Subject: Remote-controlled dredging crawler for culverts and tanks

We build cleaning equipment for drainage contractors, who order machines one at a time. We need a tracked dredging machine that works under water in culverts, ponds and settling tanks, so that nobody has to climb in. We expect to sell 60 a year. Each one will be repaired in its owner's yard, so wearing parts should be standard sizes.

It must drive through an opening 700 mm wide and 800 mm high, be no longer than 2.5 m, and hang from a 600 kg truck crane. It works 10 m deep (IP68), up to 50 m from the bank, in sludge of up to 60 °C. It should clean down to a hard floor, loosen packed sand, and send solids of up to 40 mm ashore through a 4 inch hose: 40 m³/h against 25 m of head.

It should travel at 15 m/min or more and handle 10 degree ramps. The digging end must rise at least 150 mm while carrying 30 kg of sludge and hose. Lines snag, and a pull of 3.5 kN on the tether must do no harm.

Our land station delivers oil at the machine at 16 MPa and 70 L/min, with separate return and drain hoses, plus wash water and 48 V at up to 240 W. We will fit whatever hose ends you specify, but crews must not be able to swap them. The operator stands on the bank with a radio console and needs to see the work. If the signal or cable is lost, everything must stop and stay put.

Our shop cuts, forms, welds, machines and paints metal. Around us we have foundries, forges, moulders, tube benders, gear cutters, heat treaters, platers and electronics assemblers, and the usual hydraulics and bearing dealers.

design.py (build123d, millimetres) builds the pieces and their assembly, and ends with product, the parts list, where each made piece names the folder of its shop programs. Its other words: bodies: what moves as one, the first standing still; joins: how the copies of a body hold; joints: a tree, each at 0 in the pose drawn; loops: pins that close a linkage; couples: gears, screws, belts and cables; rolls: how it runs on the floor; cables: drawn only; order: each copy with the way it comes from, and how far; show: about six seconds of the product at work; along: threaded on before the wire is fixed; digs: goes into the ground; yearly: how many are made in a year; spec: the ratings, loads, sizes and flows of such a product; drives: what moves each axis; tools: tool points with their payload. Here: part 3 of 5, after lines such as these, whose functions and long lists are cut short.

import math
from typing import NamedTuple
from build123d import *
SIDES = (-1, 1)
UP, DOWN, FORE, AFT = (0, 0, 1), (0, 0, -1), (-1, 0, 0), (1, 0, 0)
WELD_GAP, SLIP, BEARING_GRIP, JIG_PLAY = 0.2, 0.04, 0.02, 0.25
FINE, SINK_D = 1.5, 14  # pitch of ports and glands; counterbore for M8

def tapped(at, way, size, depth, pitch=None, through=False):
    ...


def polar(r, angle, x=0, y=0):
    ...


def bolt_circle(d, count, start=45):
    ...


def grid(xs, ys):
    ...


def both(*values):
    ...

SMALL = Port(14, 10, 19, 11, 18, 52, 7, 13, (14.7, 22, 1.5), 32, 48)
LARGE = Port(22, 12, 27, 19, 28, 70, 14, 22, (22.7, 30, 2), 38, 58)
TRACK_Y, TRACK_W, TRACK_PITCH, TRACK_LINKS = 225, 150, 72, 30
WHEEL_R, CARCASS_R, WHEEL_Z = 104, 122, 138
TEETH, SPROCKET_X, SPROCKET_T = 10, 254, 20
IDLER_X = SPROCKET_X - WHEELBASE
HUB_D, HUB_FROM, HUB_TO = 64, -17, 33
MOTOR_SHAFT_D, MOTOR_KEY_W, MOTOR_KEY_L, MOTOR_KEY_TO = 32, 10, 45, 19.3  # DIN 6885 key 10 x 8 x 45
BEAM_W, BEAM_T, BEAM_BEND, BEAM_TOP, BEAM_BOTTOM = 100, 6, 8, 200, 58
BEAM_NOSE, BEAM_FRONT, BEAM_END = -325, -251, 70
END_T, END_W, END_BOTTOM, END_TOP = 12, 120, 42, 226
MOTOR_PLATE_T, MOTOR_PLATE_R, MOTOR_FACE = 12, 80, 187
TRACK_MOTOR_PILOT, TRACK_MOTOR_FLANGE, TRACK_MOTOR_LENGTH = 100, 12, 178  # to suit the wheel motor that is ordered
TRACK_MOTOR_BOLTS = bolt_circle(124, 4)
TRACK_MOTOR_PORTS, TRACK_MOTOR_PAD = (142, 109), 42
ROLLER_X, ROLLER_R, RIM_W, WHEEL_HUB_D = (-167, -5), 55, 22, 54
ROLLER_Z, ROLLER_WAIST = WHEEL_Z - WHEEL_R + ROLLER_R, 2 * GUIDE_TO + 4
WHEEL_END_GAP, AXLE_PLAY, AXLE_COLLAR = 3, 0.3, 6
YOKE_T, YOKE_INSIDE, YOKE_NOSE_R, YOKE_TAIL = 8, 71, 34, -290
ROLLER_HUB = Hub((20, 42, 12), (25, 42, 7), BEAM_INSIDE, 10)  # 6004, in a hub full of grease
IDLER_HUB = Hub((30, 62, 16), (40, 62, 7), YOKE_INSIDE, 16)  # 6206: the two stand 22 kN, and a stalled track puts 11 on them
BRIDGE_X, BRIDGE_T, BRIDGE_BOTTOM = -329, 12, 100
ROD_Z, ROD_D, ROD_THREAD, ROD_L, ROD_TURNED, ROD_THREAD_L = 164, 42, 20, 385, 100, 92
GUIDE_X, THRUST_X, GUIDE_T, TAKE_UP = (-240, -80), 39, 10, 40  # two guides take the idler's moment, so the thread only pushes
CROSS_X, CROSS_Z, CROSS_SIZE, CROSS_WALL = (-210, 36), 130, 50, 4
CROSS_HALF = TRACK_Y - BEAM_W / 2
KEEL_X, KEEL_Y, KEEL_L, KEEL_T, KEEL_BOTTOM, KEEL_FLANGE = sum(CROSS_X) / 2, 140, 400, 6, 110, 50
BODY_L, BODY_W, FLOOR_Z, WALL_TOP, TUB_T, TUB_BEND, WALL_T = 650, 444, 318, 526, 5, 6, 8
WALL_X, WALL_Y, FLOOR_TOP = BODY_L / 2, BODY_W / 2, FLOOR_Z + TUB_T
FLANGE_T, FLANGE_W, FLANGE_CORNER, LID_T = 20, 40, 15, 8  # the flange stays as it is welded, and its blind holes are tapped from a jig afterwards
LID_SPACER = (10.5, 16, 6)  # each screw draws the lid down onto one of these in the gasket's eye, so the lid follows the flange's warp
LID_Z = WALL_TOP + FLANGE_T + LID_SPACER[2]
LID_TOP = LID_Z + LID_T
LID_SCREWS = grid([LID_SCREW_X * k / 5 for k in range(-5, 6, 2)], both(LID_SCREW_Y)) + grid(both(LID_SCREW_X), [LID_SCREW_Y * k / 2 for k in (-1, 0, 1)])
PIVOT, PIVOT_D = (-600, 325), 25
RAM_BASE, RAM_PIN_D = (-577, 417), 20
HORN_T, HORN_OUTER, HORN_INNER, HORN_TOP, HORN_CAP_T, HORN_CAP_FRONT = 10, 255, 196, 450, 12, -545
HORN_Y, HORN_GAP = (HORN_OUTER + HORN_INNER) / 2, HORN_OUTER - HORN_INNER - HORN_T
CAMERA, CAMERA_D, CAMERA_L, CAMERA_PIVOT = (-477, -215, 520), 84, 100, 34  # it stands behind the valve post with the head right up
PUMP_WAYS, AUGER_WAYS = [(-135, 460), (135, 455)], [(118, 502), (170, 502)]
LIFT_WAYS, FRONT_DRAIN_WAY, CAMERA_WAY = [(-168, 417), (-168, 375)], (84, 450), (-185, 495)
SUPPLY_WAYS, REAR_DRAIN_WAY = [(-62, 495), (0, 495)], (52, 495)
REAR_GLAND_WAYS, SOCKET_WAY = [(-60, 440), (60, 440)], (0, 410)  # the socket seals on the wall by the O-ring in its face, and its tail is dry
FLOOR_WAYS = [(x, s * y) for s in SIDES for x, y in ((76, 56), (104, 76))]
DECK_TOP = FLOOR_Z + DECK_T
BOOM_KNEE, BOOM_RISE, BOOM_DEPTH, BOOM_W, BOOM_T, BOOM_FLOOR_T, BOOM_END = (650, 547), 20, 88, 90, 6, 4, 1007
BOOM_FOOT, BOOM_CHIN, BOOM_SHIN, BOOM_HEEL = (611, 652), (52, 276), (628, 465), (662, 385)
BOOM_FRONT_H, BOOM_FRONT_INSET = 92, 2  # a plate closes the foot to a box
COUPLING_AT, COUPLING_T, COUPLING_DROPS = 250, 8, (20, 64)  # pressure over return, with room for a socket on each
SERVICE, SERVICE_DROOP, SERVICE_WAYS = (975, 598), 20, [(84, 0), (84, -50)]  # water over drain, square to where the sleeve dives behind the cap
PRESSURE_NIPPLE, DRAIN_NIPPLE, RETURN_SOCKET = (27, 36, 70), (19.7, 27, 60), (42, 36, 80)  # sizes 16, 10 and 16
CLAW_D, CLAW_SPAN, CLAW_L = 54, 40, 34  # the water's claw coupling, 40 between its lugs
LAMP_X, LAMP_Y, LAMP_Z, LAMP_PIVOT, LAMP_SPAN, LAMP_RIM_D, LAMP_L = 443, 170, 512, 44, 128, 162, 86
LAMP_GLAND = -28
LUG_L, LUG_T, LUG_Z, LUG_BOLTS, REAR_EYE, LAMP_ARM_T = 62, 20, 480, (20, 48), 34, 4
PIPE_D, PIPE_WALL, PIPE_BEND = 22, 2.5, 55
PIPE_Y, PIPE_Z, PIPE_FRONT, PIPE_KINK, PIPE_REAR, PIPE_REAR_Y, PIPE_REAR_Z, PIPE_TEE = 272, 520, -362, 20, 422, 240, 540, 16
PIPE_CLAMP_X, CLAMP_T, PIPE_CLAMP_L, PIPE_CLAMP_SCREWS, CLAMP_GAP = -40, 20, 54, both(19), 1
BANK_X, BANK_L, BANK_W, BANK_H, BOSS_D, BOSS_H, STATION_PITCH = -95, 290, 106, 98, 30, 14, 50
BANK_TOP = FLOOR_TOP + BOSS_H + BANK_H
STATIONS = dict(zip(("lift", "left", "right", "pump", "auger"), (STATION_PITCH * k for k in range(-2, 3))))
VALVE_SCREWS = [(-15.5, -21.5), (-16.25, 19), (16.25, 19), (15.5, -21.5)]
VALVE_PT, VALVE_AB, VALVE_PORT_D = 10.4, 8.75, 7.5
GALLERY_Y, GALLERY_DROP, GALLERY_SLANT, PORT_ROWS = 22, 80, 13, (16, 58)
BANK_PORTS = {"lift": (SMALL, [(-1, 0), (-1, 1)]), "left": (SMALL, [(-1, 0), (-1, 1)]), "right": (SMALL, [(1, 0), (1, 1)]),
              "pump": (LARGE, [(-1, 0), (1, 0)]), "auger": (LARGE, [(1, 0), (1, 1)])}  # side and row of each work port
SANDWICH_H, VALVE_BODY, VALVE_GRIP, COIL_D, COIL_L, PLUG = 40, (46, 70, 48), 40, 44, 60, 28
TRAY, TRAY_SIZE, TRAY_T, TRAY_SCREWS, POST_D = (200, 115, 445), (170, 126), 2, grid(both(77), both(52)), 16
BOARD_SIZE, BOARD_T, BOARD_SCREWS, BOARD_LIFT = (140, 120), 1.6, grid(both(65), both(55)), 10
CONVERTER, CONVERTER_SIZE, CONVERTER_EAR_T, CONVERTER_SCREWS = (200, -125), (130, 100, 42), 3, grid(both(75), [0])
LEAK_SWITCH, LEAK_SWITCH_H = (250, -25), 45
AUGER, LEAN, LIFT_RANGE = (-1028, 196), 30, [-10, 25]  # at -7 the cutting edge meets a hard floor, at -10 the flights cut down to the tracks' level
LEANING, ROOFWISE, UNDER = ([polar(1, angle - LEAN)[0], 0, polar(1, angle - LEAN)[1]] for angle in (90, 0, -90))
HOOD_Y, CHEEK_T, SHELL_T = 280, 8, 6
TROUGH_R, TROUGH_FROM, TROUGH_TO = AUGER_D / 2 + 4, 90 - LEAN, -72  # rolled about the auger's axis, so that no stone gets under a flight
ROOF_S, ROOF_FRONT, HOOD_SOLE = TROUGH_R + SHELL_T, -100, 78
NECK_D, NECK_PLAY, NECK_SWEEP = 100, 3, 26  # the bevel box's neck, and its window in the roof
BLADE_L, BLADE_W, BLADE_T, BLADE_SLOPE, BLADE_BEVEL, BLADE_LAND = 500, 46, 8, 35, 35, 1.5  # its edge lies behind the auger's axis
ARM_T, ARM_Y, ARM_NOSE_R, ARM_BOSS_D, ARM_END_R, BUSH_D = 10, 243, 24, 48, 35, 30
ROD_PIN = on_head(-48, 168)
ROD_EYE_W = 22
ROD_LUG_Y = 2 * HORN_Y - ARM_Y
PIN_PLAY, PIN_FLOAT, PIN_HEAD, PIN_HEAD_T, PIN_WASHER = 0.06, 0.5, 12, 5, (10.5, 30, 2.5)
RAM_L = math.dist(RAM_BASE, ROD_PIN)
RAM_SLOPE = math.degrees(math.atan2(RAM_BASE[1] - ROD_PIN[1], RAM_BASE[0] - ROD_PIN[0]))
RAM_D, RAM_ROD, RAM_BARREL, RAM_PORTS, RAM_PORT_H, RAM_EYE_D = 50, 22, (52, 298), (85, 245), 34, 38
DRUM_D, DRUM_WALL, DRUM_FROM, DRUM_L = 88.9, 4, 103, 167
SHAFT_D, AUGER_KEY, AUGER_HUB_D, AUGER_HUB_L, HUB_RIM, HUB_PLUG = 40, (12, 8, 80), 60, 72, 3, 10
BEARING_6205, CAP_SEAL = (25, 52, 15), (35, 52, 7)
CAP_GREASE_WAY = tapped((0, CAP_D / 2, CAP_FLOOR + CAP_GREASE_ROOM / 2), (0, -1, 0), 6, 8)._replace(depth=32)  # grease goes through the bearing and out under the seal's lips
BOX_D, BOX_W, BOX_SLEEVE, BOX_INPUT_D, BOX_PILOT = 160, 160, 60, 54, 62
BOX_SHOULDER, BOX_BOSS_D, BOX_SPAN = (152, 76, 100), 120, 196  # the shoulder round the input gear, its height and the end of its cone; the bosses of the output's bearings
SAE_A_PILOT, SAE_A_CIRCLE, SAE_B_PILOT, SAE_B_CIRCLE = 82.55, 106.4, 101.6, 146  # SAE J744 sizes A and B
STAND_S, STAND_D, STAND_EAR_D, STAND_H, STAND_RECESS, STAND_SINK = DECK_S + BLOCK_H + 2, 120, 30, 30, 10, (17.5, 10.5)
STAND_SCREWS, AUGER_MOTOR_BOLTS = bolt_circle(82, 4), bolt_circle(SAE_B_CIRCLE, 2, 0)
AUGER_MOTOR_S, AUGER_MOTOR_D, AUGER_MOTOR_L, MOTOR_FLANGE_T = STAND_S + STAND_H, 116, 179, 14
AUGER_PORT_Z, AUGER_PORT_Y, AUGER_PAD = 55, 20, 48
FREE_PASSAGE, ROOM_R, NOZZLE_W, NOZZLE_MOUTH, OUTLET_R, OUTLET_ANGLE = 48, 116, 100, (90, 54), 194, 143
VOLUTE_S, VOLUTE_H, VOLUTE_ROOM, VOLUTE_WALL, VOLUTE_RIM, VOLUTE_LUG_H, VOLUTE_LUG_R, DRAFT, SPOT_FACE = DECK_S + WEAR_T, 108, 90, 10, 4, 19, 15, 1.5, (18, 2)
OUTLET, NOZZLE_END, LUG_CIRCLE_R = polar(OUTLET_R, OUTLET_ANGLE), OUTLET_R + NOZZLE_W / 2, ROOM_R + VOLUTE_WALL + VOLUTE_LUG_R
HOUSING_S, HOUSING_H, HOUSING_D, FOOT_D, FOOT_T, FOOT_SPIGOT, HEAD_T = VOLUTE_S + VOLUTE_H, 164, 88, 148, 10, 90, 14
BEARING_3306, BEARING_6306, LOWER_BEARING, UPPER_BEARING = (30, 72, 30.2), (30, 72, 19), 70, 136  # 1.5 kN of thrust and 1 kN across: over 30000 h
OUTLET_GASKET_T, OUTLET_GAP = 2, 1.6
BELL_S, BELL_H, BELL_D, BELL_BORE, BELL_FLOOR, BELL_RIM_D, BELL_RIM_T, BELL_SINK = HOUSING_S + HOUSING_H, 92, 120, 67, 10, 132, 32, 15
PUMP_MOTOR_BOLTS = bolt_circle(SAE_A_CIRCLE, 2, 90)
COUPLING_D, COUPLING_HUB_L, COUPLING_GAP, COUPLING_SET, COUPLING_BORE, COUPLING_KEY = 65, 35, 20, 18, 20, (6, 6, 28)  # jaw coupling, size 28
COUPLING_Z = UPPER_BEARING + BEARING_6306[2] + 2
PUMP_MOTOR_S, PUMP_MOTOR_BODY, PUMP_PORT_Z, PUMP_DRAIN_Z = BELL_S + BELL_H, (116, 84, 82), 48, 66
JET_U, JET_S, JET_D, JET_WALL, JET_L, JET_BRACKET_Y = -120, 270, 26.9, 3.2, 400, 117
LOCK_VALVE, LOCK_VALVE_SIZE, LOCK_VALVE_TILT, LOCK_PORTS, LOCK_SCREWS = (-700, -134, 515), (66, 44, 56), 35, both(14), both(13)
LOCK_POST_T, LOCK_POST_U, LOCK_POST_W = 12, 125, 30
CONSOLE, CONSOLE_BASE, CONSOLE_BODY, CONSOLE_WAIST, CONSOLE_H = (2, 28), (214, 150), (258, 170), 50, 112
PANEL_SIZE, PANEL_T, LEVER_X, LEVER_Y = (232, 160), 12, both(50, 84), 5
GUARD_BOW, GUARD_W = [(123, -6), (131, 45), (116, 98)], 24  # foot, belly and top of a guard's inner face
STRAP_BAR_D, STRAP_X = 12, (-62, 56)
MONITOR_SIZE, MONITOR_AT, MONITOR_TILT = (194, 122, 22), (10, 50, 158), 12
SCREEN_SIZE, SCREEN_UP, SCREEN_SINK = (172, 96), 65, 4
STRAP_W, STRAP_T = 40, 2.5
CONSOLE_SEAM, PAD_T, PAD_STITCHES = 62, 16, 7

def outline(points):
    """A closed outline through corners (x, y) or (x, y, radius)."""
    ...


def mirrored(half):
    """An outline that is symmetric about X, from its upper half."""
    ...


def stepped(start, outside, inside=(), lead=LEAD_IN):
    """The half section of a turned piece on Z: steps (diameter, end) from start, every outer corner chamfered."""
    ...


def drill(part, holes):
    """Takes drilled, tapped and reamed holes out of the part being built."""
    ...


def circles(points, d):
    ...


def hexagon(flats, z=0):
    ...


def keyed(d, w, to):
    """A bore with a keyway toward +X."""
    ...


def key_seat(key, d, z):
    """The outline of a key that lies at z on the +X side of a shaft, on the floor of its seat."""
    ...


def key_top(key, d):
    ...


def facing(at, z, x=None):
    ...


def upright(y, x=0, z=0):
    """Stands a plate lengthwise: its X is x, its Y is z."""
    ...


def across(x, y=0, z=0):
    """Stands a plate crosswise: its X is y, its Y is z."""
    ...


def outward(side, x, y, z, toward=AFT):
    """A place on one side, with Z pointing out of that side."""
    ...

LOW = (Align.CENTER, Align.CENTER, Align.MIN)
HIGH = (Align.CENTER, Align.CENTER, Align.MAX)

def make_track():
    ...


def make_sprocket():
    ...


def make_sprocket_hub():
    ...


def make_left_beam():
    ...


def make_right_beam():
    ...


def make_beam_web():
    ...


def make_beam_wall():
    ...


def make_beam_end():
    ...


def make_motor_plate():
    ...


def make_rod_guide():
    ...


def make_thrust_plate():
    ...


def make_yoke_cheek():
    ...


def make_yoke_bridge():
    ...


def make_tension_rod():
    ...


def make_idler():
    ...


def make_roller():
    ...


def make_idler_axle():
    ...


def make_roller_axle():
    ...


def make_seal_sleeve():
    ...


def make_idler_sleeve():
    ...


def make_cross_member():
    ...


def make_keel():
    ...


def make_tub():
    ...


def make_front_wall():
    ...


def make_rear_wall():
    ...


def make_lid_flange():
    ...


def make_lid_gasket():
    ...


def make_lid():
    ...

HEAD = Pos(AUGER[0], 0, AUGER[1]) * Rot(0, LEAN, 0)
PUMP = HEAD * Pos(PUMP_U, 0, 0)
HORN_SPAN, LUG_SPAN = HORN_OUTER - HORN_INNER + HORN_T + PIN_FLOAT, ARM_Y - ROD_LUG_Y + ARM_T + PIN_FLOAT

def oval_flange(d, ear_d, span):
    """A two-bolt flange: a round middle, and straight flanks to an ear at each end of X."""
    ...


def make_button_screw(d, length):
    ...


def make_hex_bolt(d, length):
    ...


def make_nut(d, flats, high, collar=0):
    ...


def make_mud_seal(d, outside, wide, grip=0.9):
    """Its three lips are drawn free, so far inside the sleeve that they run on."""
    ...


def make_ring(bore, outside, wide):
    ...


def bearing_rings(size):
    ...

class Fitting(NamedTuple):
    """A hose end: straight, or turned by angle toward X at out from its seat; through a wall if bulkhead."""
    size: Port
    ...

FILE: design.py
def make_fitting(kind):
    size = kind.size
    nut = 1.1 * size.thread + 8
    foot = size.tail if kind.bulkhead else size.stud
    tip = kind.tip.position
    with BuildPart() as part:
        with BuildLine() as path:
            if kind.angle:
                FilletPolyline((0, 0, -foot), (0, 0, kind.out), tip, radius=size.tube)
            else:
                Line((0, 0, -foot), tip)
        with BuildSketch(Plane.XY.offset(-foot)):
            Circle(size.tube / 2)
        sweep(path=path.wire())
        Cylinder(size.thread / 2, foot, align=HIGH)
        extrude(hexagon(size.flats), 7)
        extrude(hexagon(size.flats, 10), nut - 14)
        with Locations(kind.tip):
            Cylinder(size.ferrule / 2, size.length / 2, align=HIGH)
        with BuildSketch(Plane.XY.offset(-foot)):
            Circle(size.bore / 2)
        sweep(path=path.wire(), mode=Mode.SUBTRACT)
    return part.part


def make_swivel(size):
    """A hose end whose nut screws onto a bulkhead's tail."""
    with BuildPart() as part:
        revolve(stepped(0, [(size.tube, size.swivel / 2), (size.ferrule, size.swivel)], lead=0), Axis.Z)
        extrude(hexagon(size.flats), size.stud + 6)
        revolve(stepped(0, [(size.thread, size.stud), (size.bore, size.swivel)], lead=0), Axis.Z, mode=Mode.SUBTRACT)
    return part.part


def tail_bore(length):
    """The thread and passage of what screws onto a large bulkhead's tail."""
    return stepped(0, [(LARGE.thread, LARGE.stud), (LARGE.bore, length)], lead=0)


def make_coupler(size):
    """The nipple of a flat-face quick coupling, with the groove for its socket's balls."""
    nose, flats, length = size
    with BuildPart() as part:
        revolve(stepped(LARGE.stud, [(nose, length - 18), (nose - 3, length - 13), (nose, length)]), Axis.Z)
        extrude(hexagon(flats), length / 2)
        revolve(tail_bore(length), Axis.Z, mode=Mode.SUBTRACT)
    return part.part


def make_return_coupler():
    """The socket of a flat-face quick coupling, with its sliding sleeve."""
    sleeve, flats, length = RETURN_SOCKET
    with BuildPart() as part:
        revolve(stepped(0, [(flats - 1, length / 2), (sleeve, length - 22), (sleeve - 3, length - 12), (sleeve, length)]), Axis.Z)
        extrude(hexagon(flats), length / 3)
        revolve(tail_bore(length), Axis.Z, mode=Mode.SUBTRACT)
    return part.part


def make_water_coupler():
    with BuildPart() as part:
        revolve(stepped(0, [(LARGE.flats - 1, CLAW_L - 10), (CLAW_SPAN - 1, CLAW_L)]), Axis.Z)
        extrude(hexagon(LARGE.flats), LARGE.stud + 2)
        for start in (0, 180):  # two claws, which hook behind the rim of a like half
            claw = outline([(17, CLAW_L - 8), (CLAW_D / 2, CLAW_L - 8), (CLAW_D / 2, CLAW_L + 14), (CLAW_SPAN / 2 - 3, CLAW_L + 14), (CLAW_SPAN / 2 - 3, CLAW_L + 10), (CLAW_SPAN / 2, CLAW_L + 10),
                            (CLAW_SPAN / 2, CLAW_L - 1), (17, CLAW_L - 1)])
            revolve(Rot(0, 0, start) * (Plane.XZ * claw), Axis.Z, 45)
        revolve(tail_bore(CLAW_L), Axis.Z, mode=Mode.SUBTRACT)
    return part.part


def make_body_relief():
    with BuildPart() as part:
        revolve(stepped(-LARGE.stud, [(LARGE.thread, 0), (LARGE.flats - 2, 26)], [(LARGE.bore, 14), (0, 26)], lead=0.5), Axis.Z)
        extrude(hexagon(LARGE.flats) - circles([(0, 0)], LARGE.bore), 10)
    return part.part


def make_converter():
    length, wide, high = CONVERTER_SIZE
    with BuildPart() as part:
        with BuildSketch():
            RectangleRounded(length + 40, wide / 2, 6)
            add(circles(CONVERTER_SCREWS, 9), mode=Mode.SUBTRACT)
        extrude(amount=CONVERTER_EAR_T)
        Box(*CONVERTER_SIZE, align=LOW)
        with Locations((0, 0, high)):
            with GridLocations(0, 10, 1, 9):
                Box(length, 6, 10, align=HIGH, mode=Mode.SUBTRACT)  # fins
    return part.part


def make_leak_switch():
    with BuildPart() as part:
        revolve(stepped(-10, [(8, 0), (16, 4), (24, 30), (8, LEAK_SWITCH_H)], lead=0.5), Axis.Z)
    return part.part


def make_plug(size):
    with BuildPart() as part:
        revolve(stepped(-size.stud, [(size.thread, 0), (size.thread + 5, 4)], lead=0), Axis.Z)
        extrude(hexagon(size.thread / 2 - 1, 4), -7, mode=Mode.SUBTRACT)
    return part.part


BANJO_TIP = Pos(0, 0, 11) * Rot(0, 90, 0) * Pos(0, 0, 66)


def make_banjo():
    with BuildPart() as part:
        revolve(stepped(-SMALL.stud + 2, [(SMALL.thread, 0), (25, 22)], lead=2), Axis.Z)
        extrude(hexagon(SMALL.flats + 3, 22), 8)
        with Locations(BANJO_TIP):
            Cylinder(SMALL.tube / 2, 60, align=HIGH)
            Cylinder(SMALL.ferrule / 2, 34, align=HIGH)
            Cylinder(SMALL.bore / 2, 66, align=HIGH, mode=Mode.SUBTRACT)
        with Locations((0, 0, 14)):
            Cylinder(SMALL.bore / 2, 30, align=HIGH, mode=Mode.SUBTRACT)
    return part.part


PIPE_SOCKET, PIPE_END_L = 14, 76


def make_pipe_end():
    with BuildPart() as part:
        revolve(stepped(-PIPE_SOCKET, [(26, 24), (LARGE.ferrule, PIPE_END_L)], lead=0), Axis.Z)
        extrude(hexagon(30, -PIPE_SOCKET), 16)
        extrude(hexagon(LARGE.flats, 8), 12)
        revolve(stepped(-PIPE_SOCKET, [(PIPE_D, 0), (LARGE.bore, PIPE_END_L)], lead=0), Axis.Z, mode=Mode.SUBTRACT)
    return part.part


TEE_BRANCH = 24


def make_pipe_tee():
    half = PIPE_TEE + PIPE_SOCKET
    with BuildPart() as part:
        Cylinder(16, 2 * half, rotation=(90, 0, 0))
        Cylinder(15, TEE_BRANCH, align=LOW)
        with Locations(*[facing((0, s * PIPE_TEE, 0), (0, s, 0)) for s in SIDES]):
            Cylinder(PIPE_D / 2 + 0.1, half, align=LOW, mode=Mode.SUBTRACT)
        Cylinder(8, 2 * half, rotation=(90, 0, 0), mode=Mode.SUBTRACT)
        revolve(stepped(0, [(LARGE.bore, TEE_BRANCH - LARGE.stud - 2), (LARGE.thread, TEE_BRANCH)], lead=0), Axis.Z, mode=Mode.SUBTRACT)
    return part.part


def ports(places, size):
    return [tapped(at, way, size.thread, size.stud + 2.5, FINE) for at, way in places]


TRACK_MOTOR_HOLES = ports([((-TRACK_MOTOR_PAD, 0, -z), AFT) for z in TRACK_MOTOR_PORTS], SMALL)
TRACK_SHAFT_SEAT = TRACK_Y + HUB_FROM - MOTOR_FACE
TRACK_SHAFT_END = TRACK_Y + HUB_TO - MOTOR_FACE
HUB_WASHER, HUB_STUD = (21, 46, 4), 31


def make_track_motor():
    with BuildPart() as part:
        revolve(stepped(-TRACK_MOTOR_LENGTH, [(92, -150), (96, -MOTOR_PLATE_T - 2), (TRACK_MOTOR_PILOT, 0), (74, TRACK_SHAFT_SEAT - 2)], lead=1), Axis.Z)
        with BuildSketch():
            RectangleRounded(112, 112, 13)
            add(circles(TRACK_MOTOR_BOLTS, 13), mode=Mode.SUBTRACT)
        extrude(amount=TRACK_MOTOR_FLANGE)
        with Locations((-TRACK_MOTOR_PAD - 10, 0, -sum(TRACK_MOTOR_PORTS) / 2)):
            Box(20, 60, 66, mode=Mode.SUBTRACT)
        with Locations((0, 0, -60)):
            Cylinder(20.05, 100, align=LOW, mode=Mode.SUBTRACT)
        drill(part, TRACK_MOTOR_HOLES)
    return part.part


def make_track_motor_shaft():
    with BuildPart() as part:
        revolve(stepped(-59.9, [(40, TRACK_SHAFT_SEAT), (MOTOR_SHAFT_D - 0.04, TRACK_SHAFT_END - 2), (20, TRACK_SHAFT_END + HUB_STUD)], lead=0.5), Axis.Z)
        extrude(key_seat((MOTOR_KEY_W - 0.04, 8, MOTOR_KEY_L), MOTOR_SHAFT_D, (TRACK_SHAFT_SEAT + TRACK_SHAFT_END - 2) / 2), 8)
    return part.part


RAM_HOLES = [tapped((-x, RAM_PORT_H, 0), (0, -1, 0), SMALL.thread, SMALL.stud + 0.5, FINE) for x in RAM_PORTS]


def make_ram_barrel():
    back, front = RAM_BARREL
    with BuildPart() as part:
        Cylinder(RAM_EYE_D / 2, HORN_GAP - 2)
        with Locations(facing((0, 0, 0), FORE)):
            Cylinder(13, back, align=LOW)
        with Locations(facing((-back, 0, 0), FORE)):
            Cylinder(RAM_D / 2, front - back, align=LOW)
        with Locations(*[facing((-x, 0, 0), (0, 1, 0)) for x in RAM_PORTS]):
            Cylinder(13, RAM_PORT_H, align=LOW)
        extrude(Plane.XZ.offset(-RAM_EYE_D / 2 - 3) * hexagon(7), 6)  # grease nipple
        Cylinder(RAM_PIN_D / 2, HORN_GAP, mode=Mode.SUBTRACT)
        with Locations(facing((-back - 14, 0, 0), FORE)):
            Cylinder(RAM_ROD / 2 + 0.05, front, align=LOW, mode=Mode.SUBTRACT)
        drill(part, RAM_HOLES)
    return part.part


def make_ram_rod():
    with BuildPart() as part:
        Cylinder(RAM_EYE_D / 2, ROD_EYE_W)
        with Locations(facing((0, 0, 0), AFT)):
            Cylinder(RAM_ROD / 2 - 0.02, RAM_L - 125, align=LOW)
        extrude(Plane.XZ.offset(-RAM_EYE_D / 2 - 3) * hexagon(7), 6)  # grease nipple
        Cylinder(RAM_PIN_D / 2, ROD_EYE_W, mode=Mode.SUBTRACT)
    return part.part


BOX_HOLES = [tapped((x, y, STAND_S), DOWN, 10, 18) for x, y in STAND_SCREWS]
BOX_INPUT = (BOX_SLEEVE / 2 + 1, AUGER_MOTOR_S - 12)


def make_bevel_box():
    shoulder, high, cone = BOX_SHOULDER
    with BuildPart() as part:
        Cylinder(BOX_D / 2, BOX_W, rotation=(90, 0, 0))
        chamfer(part.edges().filter_by(GeomType.CIRCLE), 6)
        Cylinder(BOX_BOSS_D / 2, BOX_SPAN, rotation=(90, 0, 0))
        revolve(Plane.XZ * outline([(0, 0), (shoulder / 2, 0), (shoulder / 2, high), (NECK_D / 2, cone), (0, cone)]), Axis.Z)
        revolve(stepped(0, [(NECK_D, STAND_S), (BOX_PILOT, STAND_S + 5)]), Axis.Z)
        Cylinder(BOX_SLEEVE / 2 + 0.05, BOX_SPAN, rotation=(90, 0, 0), mode=Mode.SUBTRACT)
        Cylinder(BOX_INPUT_D / 2 + 0.05, 2 * STAND_S, align=LOW, mode=Mode.SUBTRACT)
        drill(part, BOX_HOLES)
    return part.part


def make_bevel_box_output():
    with BuildPart() as part:
        Cylinder(BOX_SLEEVE / 2, 2 * (DRUM_FROM - HUB_RIM) - 0.4)
        extrude(keyed(SHAFT_D + 0.05, AUGER_KEY[0] + 0.05, key_top(AUGER_KEY, SHAFT_D)), BOX_SPAN, both=True, mode=Mode.SUBTRACT)
    return part.part


def make_bevel_box_input():
    with BuildPart() as part:
        revolve(stepped(BOX_INPUT[0], [(BOX_INPUT_D, BOX_INPUT[1])], lead=0), Axis.Z)
        extrude(Plane.XY.offset(BOX_INPUT[1]) * keyed(MOTOR_SHAFT_D, MOTOR_KEY_W, MOTOR_KEY_TO), -42.2, mode=Mode.SUBTRACT)
    return part.part


AUGER_MOTOR_HOLES = ports([((AUGER_PAD, y, AUGER_PORT_Z), FORE) for y in both(AUGER_PORT_Y)] + [((0, -AUGER_PAD, AUGER_PORT_Z), (0, 1, 0))], LARGE)


def make_auger_motor():
    top = AUGER_MOTOR_L
    with BuildPart() as part:
        revolve(stepped(-9, [(SAE_B_PILOT, 0), (90, top - 90), (AUGER_MOTOR_D, top - 58), (AUGER_MOTOR_D - 3, top - 56), (AUGER_MOTOR_D, top - 26), (AUGER_MOTOR_D - 3, top - 24), (AUGER_MOTOR_D, top)],
                        lead=1.5), Axis.Z)
        with BuildSketch():
            add(oval_flange(STAND_D, STAND_EAR_D, SAE_B_CIRCLE))
            add(circles(AUGER_MOTOR_BOLTS, 14), mode=Mode.SUBTRACT)
        extrude(amount=MOTOR_FLANGE_T)
        with Locations((AUGER_PAD / 2, 0, AUGER_PORT_Z)):
            Box(AUGER_PAD, 74, 40)
        with Locations((0, -AUGER_PAD / 2, AUGER_PORT_Z)):
            Box(40, AUGER_PAD, 40)
        for x, y in bolt_circle(82, 7, 0) + [(0, 0)]:
            extrude(Pos(x, y) * hexagon(15, top), 8)
        with Locations((0, 0, -9)):
            Cylinder(17.55, 49, align=LOW, mode=Mode.SUBTRACT)
        drill(part, AUGER_MOTOR_HOLES)
    return part.part


def make_auger_motor_shaft():
    with BuildPart() as part:
        revolve(stepped(-54, [(MOTOR_SHAFT_D - 0.04, -10), (35, 39.9)], lead=0.5), Axis.Z)
        extrude(key_seat((MOTOR_KEY_W - 0.04, 8, 36), MOTOR_SHAFT_D, -33), 8)
    return part.part


PUMP_MOTOR_HOLES = ports([((0, s * PUMP_MOTOR_BODY[1] / 2, PUMP_PORT_Z), (0, -s, 0)) for s in SIDES] + [((s * PUMP_MOTOR_BODY[0] / 2, 0, PUMP_DRAIN_Z), (-s, 0, 0)) for s in SIDES], LARGE)
PUMP_MOTOR_GROOVES = (20, 31, 42)


def make_pump_motor():
    length, wide, high = PUMP_MOTOR_BODY
    with BuildPart() as part:
        with BuildSketch():
            SlotOverall(SAE_A_CIRCLE + 26, 30, rotation=90)
            Circle(48)
            add(circles(PUMP_MOTOR_BOLTS, 11), mode=Mode.SUBTRACT)
        extrude(amount=MOTOR_FLANGE_T)
        Cylinder(SAE_A_PILOT / 2, 6, align=HIGH)
        with BuildSketch(Plane.XY.offset(MOTOR_FLANGE_T)):
            RectangleRounded(length, wide, 26)
        extrude(amount=high - MOTOR_FLANGE_T)
        for z in PUMP_MOTOR_GROOVES:  # ribs round its after end
            with BuildSketch(Plane.XY.offset(z)):
                with Locations((length / 2, 0)):
                    Rectangle(length / 2 + 10, wide)
                RectangleRounded(length - 8, wide - 8, 22, mode=Mode.SUBTRACT)
            extrude(amount=5, mode=Mode.SUBTRACT)
        with BuildSketch(Plane.XY.offset(high)):
            SlotOverall(length - 10, 48)
        extrude(amount=10)
        with Locations(*[(x, 0, high + 10) for x in both(26)]):
            Cylinder(16, 5, align=LOW)
        for x, y in grid(both(24), both(32)):
            extrude(Pos(x, y) * hexagon(13, high), 7)
        with Locations((0, 0, -6)):
            Cylinder(COUPLING_BORE / 2 + SLIP / 2, 36, align=LOW, mode=Mode.SUBTRACT)
        drill(part, PUMP_MOTOR_HOLES)
    return part.part


MOTOR_HUB_Z = COUPLING_Z + 2 * COUPLING_HUB_L + COUPLING_GAP
COUPLING_SCREW = tapped((COUPLING_D / 2, 0, COUPLING_SET), FORE, 8, (COUPLING_D - COUPLING_BORE) / 2, through=True)


def make_pump_motor_shaft():
    hub_back = MOTOR_HUB_Z - HOUSING_H - BELL_H
    with BuildPart() as part:
        revolve(stepped(hub_back - COUPLING_HUB_L, [(COUPLING_BORE - SLIP, 29.9)], lead=0.5), Axis.Z)
        extrude(key_seat(COUPLING_KEY, COUPLING_BORE, hub_back - COUPLING_SET), COUPLING_KEY[1])
    return part.part


def jaws(start):
    """Four jaws of 30 degrees, the first about the angle start."""
    with BuildSketch() as sketch:
        with PolarLocations(0, 4, start):
            add(outline(mirrored([polar(19, 15), polar(COUPLING_D, 15)])))
        Circle(COUPLING_D / 2, mode=Mode.INTERSECT)
    return sketch.sketch


def make_coupling_hub():
    with BuildPart() as part:
        Cylinder(COUPLING_D / 2, COUPLING_HUB_L, align=LOW)
        extrude(Plane.XY.offset(COUPLING_HUB_L) * jaws(22.5), COUPLING_GAP - 2.5)
        extrude(keyed(COUPLING_BORE, COUPLING_KEY[0] + SLIP, key_top(COUPLING_KEY, COUPLING_BORE)), COUPLING_HUB_L, mode=Mode.SUBTRACT)
        drill(part, [COUPLING_SCREW])
    return part.part


def make_coupling_spider():
    with BuildPart() as part:
        with BuildSketch():
            Circle(COUPLING_D / 2 - 0.5)
            Circle(15, mode=Mode.SUBTRACT)
            add([jaws(22.5), jaws(-22.5)], mode=Mode.SUBTRACT)
        extrude(amount=COUPLING_GAP - 5)
        with PolarLocations(27, 8):
            Cylinder(2, 2.5, align=HIGH)  # pips keep the hubs apart
            with Locations((0, 0, COUPLING_GAP - 5)):
                Cylinder(2, 2.5, align=LOW)
    return part.part


DRAIN_PIPE = Fitting(LARGE, 65, 42, 66)
CHECK_L = 95


def make_drain_pipe():
    with BuildPart() as part:
        with BuildLine() as path:
            FilletPolyline((0, 0, -LARGE.stud), (0, 0, DRAIN_PIPE.out), (DRAIN_PIPE.tip * Pos(0, 0, LARGE.stud)).position, radius=LARGE.tube)
        with BuildSketch(Plane.XY.offset(-LARGE.stud)):
            Circle(LARGE.tube / 2)
        sweep(path=path.wire())
        Cylinder(LARGE.thread / 2, LARGE.stud, align=HIGH)
        extrude(hexagon(LARGE.flats), 18)
        with Locations(DRAIN_PIPE.tip):
            Cylinder(LARGE.thread / 2, LARGE.stud, align=LOW)
        extrude(DRAIN_PIPE.tip * hexagon(LARGE.flats), -16)
        with BuildSketch(Plane.XY.offset(-LARGE.stud)):
            Circle(LARGE.bore / 2)
        sweep(path=path.wire(), mode=Mode.SUBTRACT)
    return part.part


CHECK_HOLES = ports([((0, 0, 0), UP), ((0, 0, CHECK_L), DOWN)], LARGE)


def make_check_valve():
    with BuildPart() as part:
        extrude(hexagon(32), CHECK_L)
        Cylinder(LARGE.bore / 2, CHECK_L, align=LOW, mode=Mode.SUBTRACT)
        drill(part, CHECK_HOLES)
    return part.part


LOCK_L, LOCK_W, LOCK_H = LOCK_VALVE_SIZE
LOCK_FACES = [((-LOCK_L / 2, 6, z), AFT) for z in LOCK_PORTS] + [((x, 6, -LOCK_H / 2), UP) for x in LOCK_PORTS] + [((LOCK_L / 2, 6, z), FORE) for z in LOCK_PORTS]
LOCK_HOLES = [tapped(at, way, SMALL.thread, SMALL.stud + 0.5, FINE)._replace(depth=SMALL.stud + 1) for at, way in LOCK_FACES] + [
    tapped((x, -LOCK_W / 2, z), (0, 1, 0), 8, 15) for x, z in (polar(r, 90 - LEAN - LOCK_VALVE_TILT) for r in LOCK_SCREWS)]


def make_lock_valve():
    with BuildPart() as part:
        Box(*LOCK_VALVE_SIZE)
        chamfer(part.edges(), 1)
        for x in both(14):
            extrude(Pos(x, 0) * hexagon(22, LOCK_H / 2), 10)
        drill(part, LOCK_HOLES)
    return part.part


def valve_face(points_d):
    with BuildSketch() as sketch:
        Rectangle(*VALVE_BODY[:2])
        add(circles(VALVE_SCREWS, 5.5), mode=Mode.SUBTRACT)
        if points_d:
            add(circles(grid(both(VALVE_PT), [0]) + grid([0], both(VALVE_AB)), points_d), mode=Mode.SUBTRACT)
    return sketch.sketch


def make_sandwich_valve(cartridges=SIDES):
    with BuildPart() as part:
        extrude(valve_face(VALVE_PORT_D), SANDWICH_H)
        for s in cartridges:
            cartridge = facing((0, s * VALVE_BODY[1] / 2, SANDWICH_H / 2), (0, s, 0), AFT)
            extrude(cartridge * hexagon(22), 14)
            extrude(cartridge * hexagon(13), 34)  # cap over the setting screw
    return part.part


PLUG_Y, PLUG_Z = VALVE_BODY[1] / 2 + 30, VALVE_BODY[2] / 2 + COIL_D / 2 + PLUG / 2 - 2


def make_solenoid_valve(coils):
    with BuildPart() as part:
        extrude(valve_face(0), VALVE_BODY[2])
        extrude(Plane.XY.offset(VALVE_GRIP) * circles(VALVE_SCREWS, 9.5), VALVE_BODY[2], mode=Mode.SUBTRACT)
        with Locations(*[facing((0, s * VALVE_BODY[1] / 2, VALVE_BODY[2] / 2), (0, s, 0)) for s in coils]):
            Cylinder(COIL_D / 2, COIL_L, align=LOW)
        with Locations(*[(0, s * PLUG_Y, PLUG_Z) for s in coils]):
            Box(PLUG, PLUG, PLUG)  # EN 175301-803 plug
    return part.part


LAMP_HOLES = [tapped((s * LAMP_SPAN / 2, 0, LAMP_PIVOT), (-s, 0, 0), 8, 14) for s in SIDES]
LENS_D, LENS_T = 112, 6
LAMP_EARS, LAMP_COVER_T, LAMP_COVER_SCREWS = bolt_circle(LAMP_RIM_D + 6, 4), 8, bolt_circle(80, 4)


def make_lamp():
    rim = LAMP_L - 11
    with BuildPart() as part:
        revolve(Plane.XZ * outline([(0, 0), (50, 0, 4), (52, 32), (61, 40, 4), (63, rim - 4), (70, rim), (LAMP_RIM_D / 2, rim, 2), (LAMP_RIM_D / 2, LAMP_L, 4),
                                    (LENS_D / 2, LAMP_L), (LENS_D / 2, LAMP_L - LENS_T), (0, LAMP_L - LENS_T)]), Axis.Z)
        with Locations((0, 0, LAMP_PIVOT)):
            Cylinder(9, LAMP_SPAN, rotation=(0, 90, 0))
        extrude(Plane.XY.offset(rim) * circles(LAMP_EARS, 20), 6)  # ears of the rim, and their screws
        extrude(Plane.XY.offset(rim) * circles(LAMP_EARS, 10), -6)
        with BuildSketch(Plane.XY.offset(LAMP_COVER_T)):  # seam of the back cover, and its screws
            Circle(LAMP_SPAN / 2)
            Circle(48.5, mode=Mode.SUBTRACT)
        extrude(amount=1.5, mode=Mode.SUBTRACT)
        extrude(circles(LAMP_COVER_SCREWS, 8.5), -4)
        with Locations((0, LAMP_GLAND, 0)):
            Cylinder(9, 16, align=HIGH)
        drill(part, LAMP_HOLES)
    return part.part


def make_lens(d):
    with BuildPart() as part:
        Cylinder(d / 2, LENS_T - 1, align=LOW)
    return part.part


CAMERA_HOLES = [tapped((s * (CAMERA_D / 2 + 2), 0, CAMERA_PIVOT), (-s, 0, 0), 6, 12) for s in SIDES]
CAMERA_LENS_D = 70


def make_camera():
    with BuildPart() as part:
        revolve(stepped(-16, [(18, 0), (CAMERA_D - 6, 8), (CAMERA_D, CAMERA_L - 14), (CAMERA_D + 14, CAMERA_L)], [(0, CAMERA_L - LENS_T), (CAMERA_LENS_D, CAMERA_L)], lead=1.5), Axis.Z)
        with Locations((0, 0, CAMERA_PIVOT)):
            Cylinder(7, CAMERA_D + 4, rotation=(0, 90, 0))
        with Locations(*[(x, y, 10) for x, y in bolt_circle(CAMERA_D, 4)]):
            Cylinder(3.5, CAMERA_L - 22, align=LOW)
        extrude(Plane.XY.offset(CAMERA_L) * circles(bolt_circle(CAMERA_D, 4), 7), 3)  # heads of its tie screws
        purge = facing((0, -CAMERA_D / 2, CAMERA_L - 7), (0, -1, 0))  # purge plug on top of the front flange
        extrude(purge * circles([(0, 0)], 9), 14)
        extrude(purge * hexagon(11, 14), 6)
        drill(part, CAMERA_HOLES)
    return part.part


def make_console_case():
    with BuildPart() as part:
        for z, size in ((0, CONSOLE_BASE), (CONSOLE_WAIST, CONSOLE_BODY), (CONSOLE_H - 14, CONSOLE_BODY), (CONSOLE_H, PANEL_SIZE)):
            with BuildSketch(Plane.XY.offset(z)):
                RectangleRounded(*size, 16)
        loft(ruled=True)
        with BuildSketch(Plane.XY.offset(CONSOLE_SEAM)):  # seam between its halves
            Rectangle(2 * CONSOLE_BODY[0], 2 * CONSOLE_BODY[1])
            RectangleRounded(CONSOLE_BODY[0] - 3, CONSOLE_BODY[1] - 3, 14.5, mode=Mode.SUBTRACT)
        extrude(amount=2, mode=Mode.SUBTRACT)
        with Locations(*[facing((s * CONSOLE_BODY[0] / 2, -52, CONSOLE_H - 30), (s, 0, 0)) for s in SIDES]):
            Cylinder(11, 7, align=LOW)  # side buttons
    return part.part


def make_console_panel():
    with BuildPart() as part:
        with BuildSketch():
            RectangleRounded(*PANEL_SIZE, 8)
        extrude(amount=PANEL_T)
        Box(2 * GUARD_BOW[1][0], PANEL_SIZE[1] - 20, PANEL_T - 4, align=LOW)  # ears for the guards
        with Locations(across(0, -CONSOLE_BODY[1] / 2, STRAP_BAR_D / 2)):  # bar for the strap, with a collar on each side of it
            Cylinder(STRAP_BAR_D / 2, PANEL_SIZE[0])
        with Locations(*[across(x + e, -CONSOLE_BODY[1] / 2, STRAP_BAR_D / 2) for x in STRAP_X for e in both(STRAP_W / 2 + 3)]):
            Cylinder(STRAP_BAR_D / 2 + 2, 4)
        add([make_console_guard(), make_left_console_guard()], mode=Mode.SUBTRACT)
        with Locations(*[(x, -42, PANEL_T) for x in (-18, 0, 18)], *[(x, -50, PANEL_T) for x in both(50, 84)]):
            Cylinder(6, 4, align=LOW)
            Cylinder(2, 16, align=LOW)
    return part.part


def make_console_lever():
    with BuildPart() as part:
        for z, size in ((0, (32, 40)), (12, (30, 38)), (18, (14, 18)), (34, (20, 14)), (48, (24, 16))):
            with BuildSketch(Plane.XY.offset(z)):
                RectangleRounded(*size, 4)
        loft(ruled=True)
    return part.part


def make_console_guard():
    with BuildPart() as part:
        with BuildSketch(Plane.YZ):
            add(outline([(-84, -6, 8), (-84, 66, 36), (72, 98, 42), (84, -6, 8)]))
            add(outline([(-62, 12, 8), (-62, 44, 18), (54, 67, 24), (60, 12, 8)]), mode=Mode.SUBTRACT)
        extrude(amount=2 * PANEL_SIZE[0])
        with BuildSketch(Plane.XZ):
            with BuildLine():
                inner = ThreePointArc(*GUARD_BOW)
                outer = ThreePointArc(*[(x + GUARD_W, z) for x, z in GUARD_BOW])
                Line(inner @ 0, outer @ 0)
                Line(inner @ 1, outer @ 1)
            make_face()
        extrude(amount=PANEL_SIZE[1], both=True, mode=Mode.INTERSECT)
        fillet([edge for face in part.faces().sort_by(SortBy.AREA)[-2:] for edge in face.edges()], 5)
    return part.part


def make_left_console_guard():
    with BuildPart() as part:
        add(make_console_guard().mirror(Plane.YZ))
    return part.part


MONITOR_FACE = Plane(MONITOR_AT, x_dir=AFT, z_dir=(0, *polar(1, 180 - MONITOR_TILT)))


def make_console_screen():
    with BuildPart() as part:
        Box(*SCREEN_SIZE, 1, align=LOW)
    return part.part


def make_console_monitor():
    wide, high, deep = MONITOR_SIZE
    x, y, z = MONITOR_AT
    with BuildPart() as part:
        with BuildSketch(MONITOR_FACE):
            with Locations((0, high / 2)):
                RectangleRounded(wide, high, 5)
        extrude(amount=-deep)
        with BuildSketch(MONITOR_FACE):
            with Locations((0, SCREEN_UP)):
                Rectangle(*SCREEN_SIZE)
            with Locations((0, 8)):
                with GridLocations(14, 0, 6, 1):
                    Circle(3)
        extrude(amount=-SCREEN_SINK, mode=Mode.SUBTRACT)
        with Locations((x, y + deep / 2, CONSOLE_H + PANEL_T)):
            Cylinder(17, 8, align=LOW)
            Box(26, 14, z - CONSOLE_H - PANEL_T + 4, align=LOW)
        with Locations((0, 18, CONSOLE_H + PANEL_T)):
            Cylinder(19, 24, align=LOW)  # stop button
            Box(12, 2 * (y - 18), 4, align=LOW)
    return part.part


def ribbon(stations):
    """Webbing through stations (middle, way across, outward face)."""
    return Solid.make_loft([Wire.make_rect(STRAP_W, STRAP_T, Plane(at, x_dir=Vector(wide) - Vector(up).normalized() * Vector(wide).dot(Vector(up).normalized()), z_dir=Vector(wide).cross(Vector(up))))
                            for at, wide, up in stations], ruled=True)


def make_console_strap():
    front, low = -CONSOLE_BODY[1] / 2 - STRAP_T / 2, STRAP_T / 2
    with BuildPart() as part:
        for x, lying in zip(STRAP_X, ([(-40, -135, 12), (-10, -175, 0)], [(58, -140, 12), (48, -185, 0)])):
            add(ribbon([((x, front, z), AFT, (0, -1, 0)) for z in (CONSOLE_H, CONSOLE_WAIST + 20)]
                       + [((x * 0.95, front - 14, 42), AFT, (0, -2, 1)), ((*lying[0][:2], lying[0][2]), AFT, (0, -1, 2)), ((*lying[1][:2], low), AFT, UP)]))
        with BuildSketch():
            with BuildLine():
                FilletPolyline((50, -178), (26, -226), (-14, -226), (-135, -105), (-200, -10), (-250, -20), radius=20)
                FilletPolyline((-8, -170), (8, -210), (4, -226), radius=20)
                FilletPolyline((-120, -122), (-170, -190), (-225, -185), radius=30)
            trace(line_width=STRAP_W - 6)
        extrude(amount=STRAP_T)
        with BuildSketch():
            add(outline([(-222, -232, 10), (-208, -150, 30), (-230, 28, 10), (-286, -24, 25), (-268, -170, 40)]))  # neck pad
        extrude(amount=PAD_T)
        with Locations(*[Pos(-250, -170 + 22 * k, PAD_T) * Rot(0, 0, 30) for k in range(PAD_STITCHES)]):
            Box(110, 2, 3, mode=Mode.SUBTRACT)  # quilting
        with BuildSketch():
            with Locations(Pos(-48, -191) * Rot(0, 0, 42)):
                RectangleRounded(48, 40, 4)  # buckle
        extrude(amount=7)
        with Locations(Pos(-48, -191, 7) * Rot(0, 0, 42)):
            with GridLocations(0, 18, 1, 2):
                Box(40, 13, 3, align=HIGH, mode=Mode.SUBTRACT)
    return part.part


# ================================================================ places
HOSE_END, LARGE_HOSE_END = Fitting(SMALL), Fitting(LARGE)
ELBOW, LARGE_ELBOW, JET_ELBOW, BANK_ELBOW = Fitting(SMALL, 90, 34, 48), Fitting(LARGE, 90, 48, 62), Fitting(LARGE, 90, 62, 108), Fitting(LARGE, 90, 70, 62)
BULKHEAD, LARGE_BULKHEAD = Fitting(SMALL, bulkhead=True), Fitting(LARGE, bulkhead=True)
BULKHEAD_ELBOW, LARGE_BULKHEAD_ELBOW, DRAIN_ELBOW = ELBOW._replace(bulkhead=True), Fitting(LARGE, 50, 42, 62, True), LARGE_ELBOW._replace(bulkhead=True)
FLIP = Rot(180, 0, 0)
BOOM = Pos(BOOM_KNEE[0], 0, BOOM_KNEE[1]) * Rot(0, -BOOM_RISE, 0)
COUPLING_PLATE, SERVICE_PLATE = BOOM * Pos(COUPLING_AT, 0), Pos(SERVICE[0], 0, SERVICE[1]) * Rot(0, SERVICE_DROOP, 0)
BANK = Pos(BANK_X, 0, BANK_TOP)
BOARD = Pos(*TRAY) * Pos(0, 0, BOARD_LIFT)
LOCK = Pos(*LOCK_VALVE) * Rot(0, -LOCK_VALVE_TILT, 0)
LOCK_POST_Y = LOCK_VALVE[1] - LOCK_W / 2 - LOCK_POST_T / 2
AUGER_MOTOR, PUMP_MOTOR = HEAD * Pos(0, 0, AUGER_MOTOR_S), PUMP * Pos(0, 0, PUMP_MOTOR_S)
HOUSING, VOLUTE = PUMP * Pos(0, 0, HOUSING_S), PUMP * Pos(0, 0, VOLUTE_S)
OUTLET_AT = VOLUTE * Pos(*OUTLET, VOLUTE_H + OUTLET_GAP) * Rot(0, 0, OUTLET_ANGLE)
HOUSING_AT = HOUSING * Rot(0, 0, -90)  # the oil plug looks to the left
COUPLING_HUBS = [HOUSING * Pos(0, 0, COUPLING_Z), HOUSING * Pos(0, 0, MOTOR_HUB_Z) * FLIP]
BLADE_AT = Pos(AUGER[0], 0, AUGER[1]) * Rot(0, -TROUGH_TO, 0) * Pos(ROOF_S, 0) * Rot(0, TROUGH_TO + 180 - BLADE_SLOPE, 0) * Pos(0, 0, BLADE_T / 2 - SHELL_T)
BOOM_LEAN = math.degrees(math.atan2(BOOM_SHIN[1] - DECK_TOP, BOOM_SHIN[0] - BOOM_FOOT[0]))
BOOM_FRONT_AT = Pos(BOOM_FOOT[0], 0, DECK_TOP) * Rot(0, -BOOM_LEAN, 0) * Pos(BOOM_FRONT_H / 2 + 1.1, 0, -BOOM_FRONT_INSET - BOOM_T / 2)
AUGER_AT = outward(1, AUGER[0], 0, AUGER[1])
CONSOLE_AT = Pos(*CONSOLE, LID_TOP)
CAMERA_AT = facing(CAMERA, FORE, (0, 1, 0))

TRACK_MOTORS = [outward(s, SPROCKET_X, MOTOR_FACE, WHEEL_Z) for s in SIDES]
WHEELS = [(x, s * TRACK_Y, z, hub) for x, z, hub in [(IDLER_X, WHEEL_Z, IDLER_HUB)] + [(x, ROLLER_Z, ROLLER_HUB) for x in ROLLER_X] for s in SIDES]
WHEEL_ENDS = [facing((x, y + e * (hub.span - AXLE_PLAY) / 2, z), (0, -e, 0), AFT) for x, y, z, hub in WHEELS for e in SIDES]  # Z points into the wheel
IDLER_ENDS, ROLLER_ENDS, SEAL_IN = WHEEL_ENDS[:4], WHEEL_ENDS[4:], WHEEL_END_GAP - AXLE_PLAY / 2
CAPS = [outward(s, AUGER[0], HOOD_Y, AUGER[1], (0, 0, s)) for s in SIDES]  # their grease nipples look aft
DRUMS = [outward(s, AUGER[0], DRUM_FROM, AUGER[1]) for s in SIDES]
BARRELS = [upright(s * HORN_Y, *RAM_BASE) * Rot(0, 0, RAM_SLOPE) for s in SIDES]
PINS = [(facing((x, s * y, z), (0, -s, 0), flat), span, d) for (x, z), y, flat, span, d in (  # their heads lie on the inner side
    (PIVOT, HORN_INNER - HORN_T / 2, AFT, HORN_SPAN, PIVOT_D), (RAM_BASE, HORN_INNER - HORN_T / 2, AFT, HORN_SPAN, RAM_PIN_D), (ROD_PIN, ROD_LUG_Y - ARM_T / 2, UNDER, LUG_SPAN, RAM_PIN_D)) for s in SIDES]
PIN_ENDS = [place * FLIP * Pos(0, 0, span) for place, span, _ in PINS]
NIPPLES = [place * Pos(0, 0, PIN_HEAD_T) for place, *_ in PINS[:2]] + [cap * facing(CAP_GREASE_WAY.at, (0, 1, 0)) for cap in CAPS]
LAMPS = [across(LAMP_X, s * LAMP_Y, LAMP_Z) for s in SIDES]
LAMP_ARM_Y = [s * LAMP_Y + e * (LAMP_SPAN + LAMP_ARM_T) / 2 for s in SIDES for e in SIDES]
PIPE_CLAMPS = [facing((PIPE_CLAMP_X, s * PIPE_Y, PIPE_Z), AFT, (0, 1, -s)) for s in SIDES]
JET_CLAMPS = [HEAD * upright(s * JET_BRACKET_Y, JET_U, JET_S) for s in SIDES]
VALVES = [BANK * Pos(x, 0, SANDWICH_H) for x in STATIONS.values()]
PIPE_ENDS = [facing((PIPE_FRONT, s * PIPE_Y, PIPE_Z), FORE) for s in SIDES]
TEE = across(PIPE_REAR, 0, PIPE_REAR_Z) * Rot(0, 0, 90)


def seat(hole, toward=None):
    """The place of a fitting or screw in a hole, with X toward the given way."""
    return facing(hole.at, -Vector(hole.way), toward)


def in_front_wall(way, toward=UP):
    return facing((-WALL_X, *way), FORE, toward)


def in_rear_wall(way):
    return facing((WALL_X, *way), AFT, (0, 1, 0))


def sealed(places, size):
    """The places of fittings that stand on bonded seals."""
    return [place * Pos(0, 0, size.seal[2]) for place in places]


def on_tails(places, size):
    """The places of what screws onto the tails of bulkheads."""
    return [place * FLIP * Pos(0, 0, size.tail - size.stud) for place in places]


def on_boom_end(plate, y, z):
    return plate * facing((-COUPLING_T / 2, y, z), FORE, UP)


BANK_SEATS = {name: [BANK * outward(s, STATIONS[name], BANK_W / 2, -PORT_ROWS[row]) for s, row in BANK_PORTS[name][1]] for name in STATIONS}
BANK_ELBOWS = [facing(place.position, (0, place.position.Y, 0), (-math.cos(math.radians(rise)), 0, math.sin(math.radians(rise)))) for place, rise in zip(BANK_SEATS["pump"] + BANK_SEATS["auger"], (30, 30, 55))]
GALLERY_SEATS = {e: [BANK * facing((e * BANK_L / 2, s * GALLERY_Y, -GALLERY_DROP), (e, 0, 0), (0, y - s * GALLERY_Y, z - BANK_TOP + GALLERY_DROP)) for s, (y, z) in zip(SIDES, SUPPLY_WAYS)] for e in SIDES}
TRACK_SEATS = [motor * seat(h, UP) for motor in TRACK_MOTORS for h in TRACK_MOTOR_HOLES]
FLOOR_HOLES = [facing((x, y, FLOOR_TOP), UP, (0, math.copysign(1, y), 0)) for x, y in FLOOR_WAYS]
FLOOR_SEATS = sealed(FLOOR_HOLES, SMALL)
LOCK_SEATS = [LOCK * seat(h, (0, 1, 0)) for h in LOCK_HOLES[:6]]
BANJOS = [BARRELS[k // 2] * seat(RAM_HOLES[k % 2], way) for k, way in enumerate((FORE, FORE, UP, (1, 0, 0.3)))]
AUGER_SEATS = [AUGER_MOTOR * seat(h, UP) for h in AUGER_MOTOR_HOLES[:2]] + [AUGER_MOTOR * seat(AUGER_MOTOR_HOLES[2], (0.45, 0, 1))]
PUMP_SEATS = [PUMP_MOTOR * seat(h, DOWN) for h in PUMP_MOTOR_HOLES[:2]]
DRAIN_PIPE_AT = PUMP_MOTOR * seat(PUMP_MOTOR_HOLES[2], (0, -0.45, -1))
CHECK_AT = DRAIN_PIPE_AT * DRAIN_PIPE.tip
CHECK_SEAT = CHECK_AT * Pos(0, 0, CHECK_L)
PUMP_DRAIN_SEAT = PUMP_MOTOR * seat(PUMP_MOTOR_HOLES[3], DOWN)
JET_SEATS = [HEAD * outward(s, JET_U, JET_L / 2, JET_S, (1, 0, -0.1)) for s in SIDES]
TEE_SEAT = TEE * Pos(0, 0, TEE_BRANCH)
SMALL_HOLES = [in_front_wall(w) for w in LIFT_WAYS]
LARGE_HOLES = [in_front_wall(w) for w in PUMP_WAYS] + [in_rear_wall(w) for w in SUPPLY_WAYS + [REAR_DRAIN_WAY]]
AUGER_HOLES, DRAIN_HOLE = [in_front_wall(w, (0, -0.3, 1)) for w in AUGER_WAYS], in_front_wall(FRONT_DRAIN_WAY, DOWN)
ON_BOOM = [on_boom_end(COUPLING_PLATE, 0, -drop) for drop in COUPLING_DROPS] + [on_boom_end(SERVICE_PLATE, *w) for w in SERVICE_WAYS]
SMALL_BULKHEADS, LARGE_BULKHEADS = sealed(SMALL_HOLES, SMALL), sealed(LARGE_HOLES, LARGE) + ON_BOOM
*AUGER_BULKHEADS, DRAIN_BULKHEAD = sealed(AUGER_HOLES + [DRAIN_HOLE], LARGE)
SWIVELS, LARGE_SWIVELS = on_tails(SMALL_BULKHEADS + FLOOR_SEATS, SMALL), on_tails(LARGE_BULKHEADS[:5] + AUGER_BULKHEADS + [DRAIN_BULKHEAD], LARGE)
COUPLERS = dict(zip(("Large quick coupler", "Return coupler", "Water coupler", "Quick coupler"), on_tails(ON_BOOM, LARGE)))  # pressure, return, water and drain
CONVERTER_AT, LEAK_SWITCH_AT = Pos(*CONVERTER, FLOOR_TOP + BOSS_H), Pos(*LEAK_SWITCH, FLOOR_TOP + BOSS_H)
GLANDS = [in_front_wall(CAMERA_WAY)] + [in_rear_wall(w) for w in REAR_GLAND_WAYS]
SOCKET = in_rear_wall(SOCKET_WAY)
SMALL_ENDS = BANK_SEATS["lift"] + BANK_SEATS["left"] + BANK_SEATS["right"] + TRACK_SEATS + LOCK_SEATS
LARGE_ENDS = [BANK_SEATS["auger"][1], TEE_SEAT, CHECK_SEAT]


def on(place, points, z=0):
    return [place * Pos(x, y, z) for x, y in points]


def placed(piece, places):
    return [place * piece for place in places]


if __name__ == "__main__":
    wheel_inner, wheel_outer = bearing_rings(ROLLER_HUB.bearing)
    idler_inner, idler_outer = bearing_rings(IDLER_HUB.bearing)
    shaft_inner, shaft_outer = bearing_rings(BEARING_6205)
    thrust_inner, thrust_outer = bearing_rings(BEARING_3306)
    pump_inner, pump_outer = bearing_rings(BEARING_6306)
    assembly = Compound(children=[
        *placed(make_track(), [upright(s * TRACK_Y, SPROCKET_X, WHEEL_Z) for s in SIDES]),  # Rubber track
        Pos(0, -TRACK_Y, 0) * make_left_beam(),  # Left beam-1
        Pos(0, TRACK_Y, 0) * make_right_beam(),  # Right beam-1
        *placed(make_beam_web(), [upright(s * (CROSS_HALF + BEAM_T / 2)) for s in SIDES]),  # Beam web
        *placed(make_beam_wall(), [upright(s * (TRACK_Y + (BEAM_W - BEAM_T) / 2)) for s in SIDES]),  # Beam wall
        *placed(make_beam_end(), [across(BEAM_END + END_T / 2, s * TRACK_Y) for s in SIDES]),  # Beam end
        *placed(make_motor_plate(), [upright(s * (MOTOR_FACE - MOTOR_PLATE_T / 2), SPROCKET_X, WHEEL_Z) for s in SIDES]),  # Motor plate
        *placed(make_rod_guide(), [across(x, s * TRACK_Y) for s in SIDES for x in GUIDE_X]),  # Rod guide
        *placed(make_thrust_plate(), [across(THRUST_X, s * TRACK_Y) for s in SIDES]),  # Thrust plate
        *placed(make_cross_member(), [upright(0, x, CROSS_Z) for x in CROSS_X]),  # Cross member
        *placed(make_keel(), [Pos(KEEL_X, s * KEEL_Y, 0) * Rot(0, 0, 90 - 90 * s) for s in SIDES]),  # Keel
        *placed(make_track_motor(), TRACK_MOTORS),  # Track motor
        *placed(make_track_motor_shaft(), TRACK_MOTORS),  # Track motor shaft
        *placed(make_hex_bolt(12, 25), [p for m in TRACK_MOTORS for p in on(m, TRACK_MOTOR_BOLTS, TRACK_MOTOR_FLANGE)]),  # Track motor bolt
        *placed(make_sprocket(), [upright(s * TRACK_Y, SPROCKET_X, WHEEL_Z) for s in SIDES]),  # Sprocket
        *placed(make_sprocket_hub(), [outward(s, SPROCKET_X, TRACK_Y, WHEEL_Z) for s in SIDES]),  # Sprocket hub
        *placed(make_ring(*HUB_WASHER), [m * Pos(0, 0, TRACK_SHAFT_END) for m in TRACK_MOTORS]),  # Hub washer
        *placed(make_nut(20, 30, 18, collar=6), [m * Pos(0, 0, TRACK_SHAFT_END + HUB_WASHER[2]) for m in TRACK_MOTORS]),  # Hub nut
        *placed(make_yoke_cheek(), [upright(s * TRACK_Y + e * (YOKE_INSIDE + YOKE_T) / 2, IDLER_X, WHEEL_Z) for s in SIDES for e in SIDES]),  # Yoke cheek
        *placed(make_yoke_bridge(), [across(BRIDGE_X, s * TRACK_Y) for s in SIDES]),  # Yoke bridge
        *placed(make_tension_rod(), [across(BRIDGE_X - BRIDGE_T / 2, s * TRACK_Y, ROD_Z) for s in SIDES]),  # Tension rod
        *placed(make_nut(ROD_THREAD, 30, 18), [across(THRUST_X - GUIDE_T / 2 - 18, s * TRACK_Y, ROD_Z) for s in SIDES]),  # Tension nut
        *placed(make_nut(ROD_THREAD, 30, 10), [across(THRUST_X - GUIDE_T / 2 - 28, s * TRACK_Y, ROD_Z) for s in SIDES]),  # Tension locknut
        *placed(make_idler(), [upright(y, x, z) for x, y, z, _ in WHEELS[:2]]),  # Idler
        *placed(make_idler_axle(), [upright(y, x, z) for x, y, z, _ in WHEELS[:2]]),  # Idler axle
        *placed(make_roller(), [upright(y, x, z) for x, y, z, _ in WHEELS[2:]]),  # Roller
        *placed(make_roller_axle(), [upright(y, x, z) for x, y, z, _ in WHEELS[2:]]),  # Roller axle
        *placed(wheel_inner, [p * Pos(0, 0, ROLLER_HUB.sleeve) for p in ROLLER_ENDS]),  # Wheel bearing inner
        *placed(wheel_outer, [p * Pos(0, 0, ROLLER_HUB.sleeve) for p in ROLLER_ENDS]),  # Wheel bearing outer
        *placed(make_seal_sleeve(), ROLLER_ENDS),  # Seal sleeve
        *placed(make_mud_seal(*ROLLER_HUB.seal), [p * Pos(0, 0, SEAL_IN) for p in ROLLER_ENDS]),  # Wheel seal
        *placed(make_hex_bolt(ROLLER_HUB.bolt, 20), [p * FLIP * Pos(0, 0, BEAM_T + AXLE_PLAY / 2) for p in ROLLER_ENDS]),  # Axle bolt
        *placed(idler_inner, [p * Pos(0, 0, IDLER_HUB.sleeve) for p in IDLER_ENDS]),  # Idler bearing inner
        *placed(idler_outer, [p * Pos(0, 0, IDLER_HUB.sleeve) for p in IDLER_ENDS]),  # Idler bearing outer
        *placed(make_idler_sleeve(), IDLER_ENDS),  # Idler sleeve
        *placed(make_mud_seal(*IDLER_HUB.seal), [p * Pos(0, 0, SEAL_IN) for p in IDLER_ENDS]),  # Idler seal
        *placed(make_hex_bolt(IDLER_HUB.bolt, 25), [p * FLIP * Pos(0, 0, YOKE_T + AXLE_PLAY / 2) for p in IDLER_ENDS]),  # Idler bolt

        make_tub(),  # Tub-1
        across(WALL_T / 2 - WALL_X) * make_front_wall(),  # Front wall-1
        across(WALL_X - WALL_T / 2) * make_rear_wall(),  # Rear wall-1
        Pos(0, 0, WALL_TOP + FLANGE_T / 2) * make_lid_flange(),  # Lid flange-1
        Pos(0, 0, LID_Z - LID_SPACER[2] / 2) * make_lid_gasket(),  # Lid gasket-1
        *placed(make_ring(*LID_SPACER), on(Location(), LID_SCREWS, WALL_TOP + FLANGE_T)),  # Lid spacer
        Pos(0, 0, LID_Z + LID_T / 2) * make_lid(),  # Lid-1
        *placed(make_button_screw(10, 25), on(Location(), LID_SCREWS, LID_TOP)),  # Lid screw
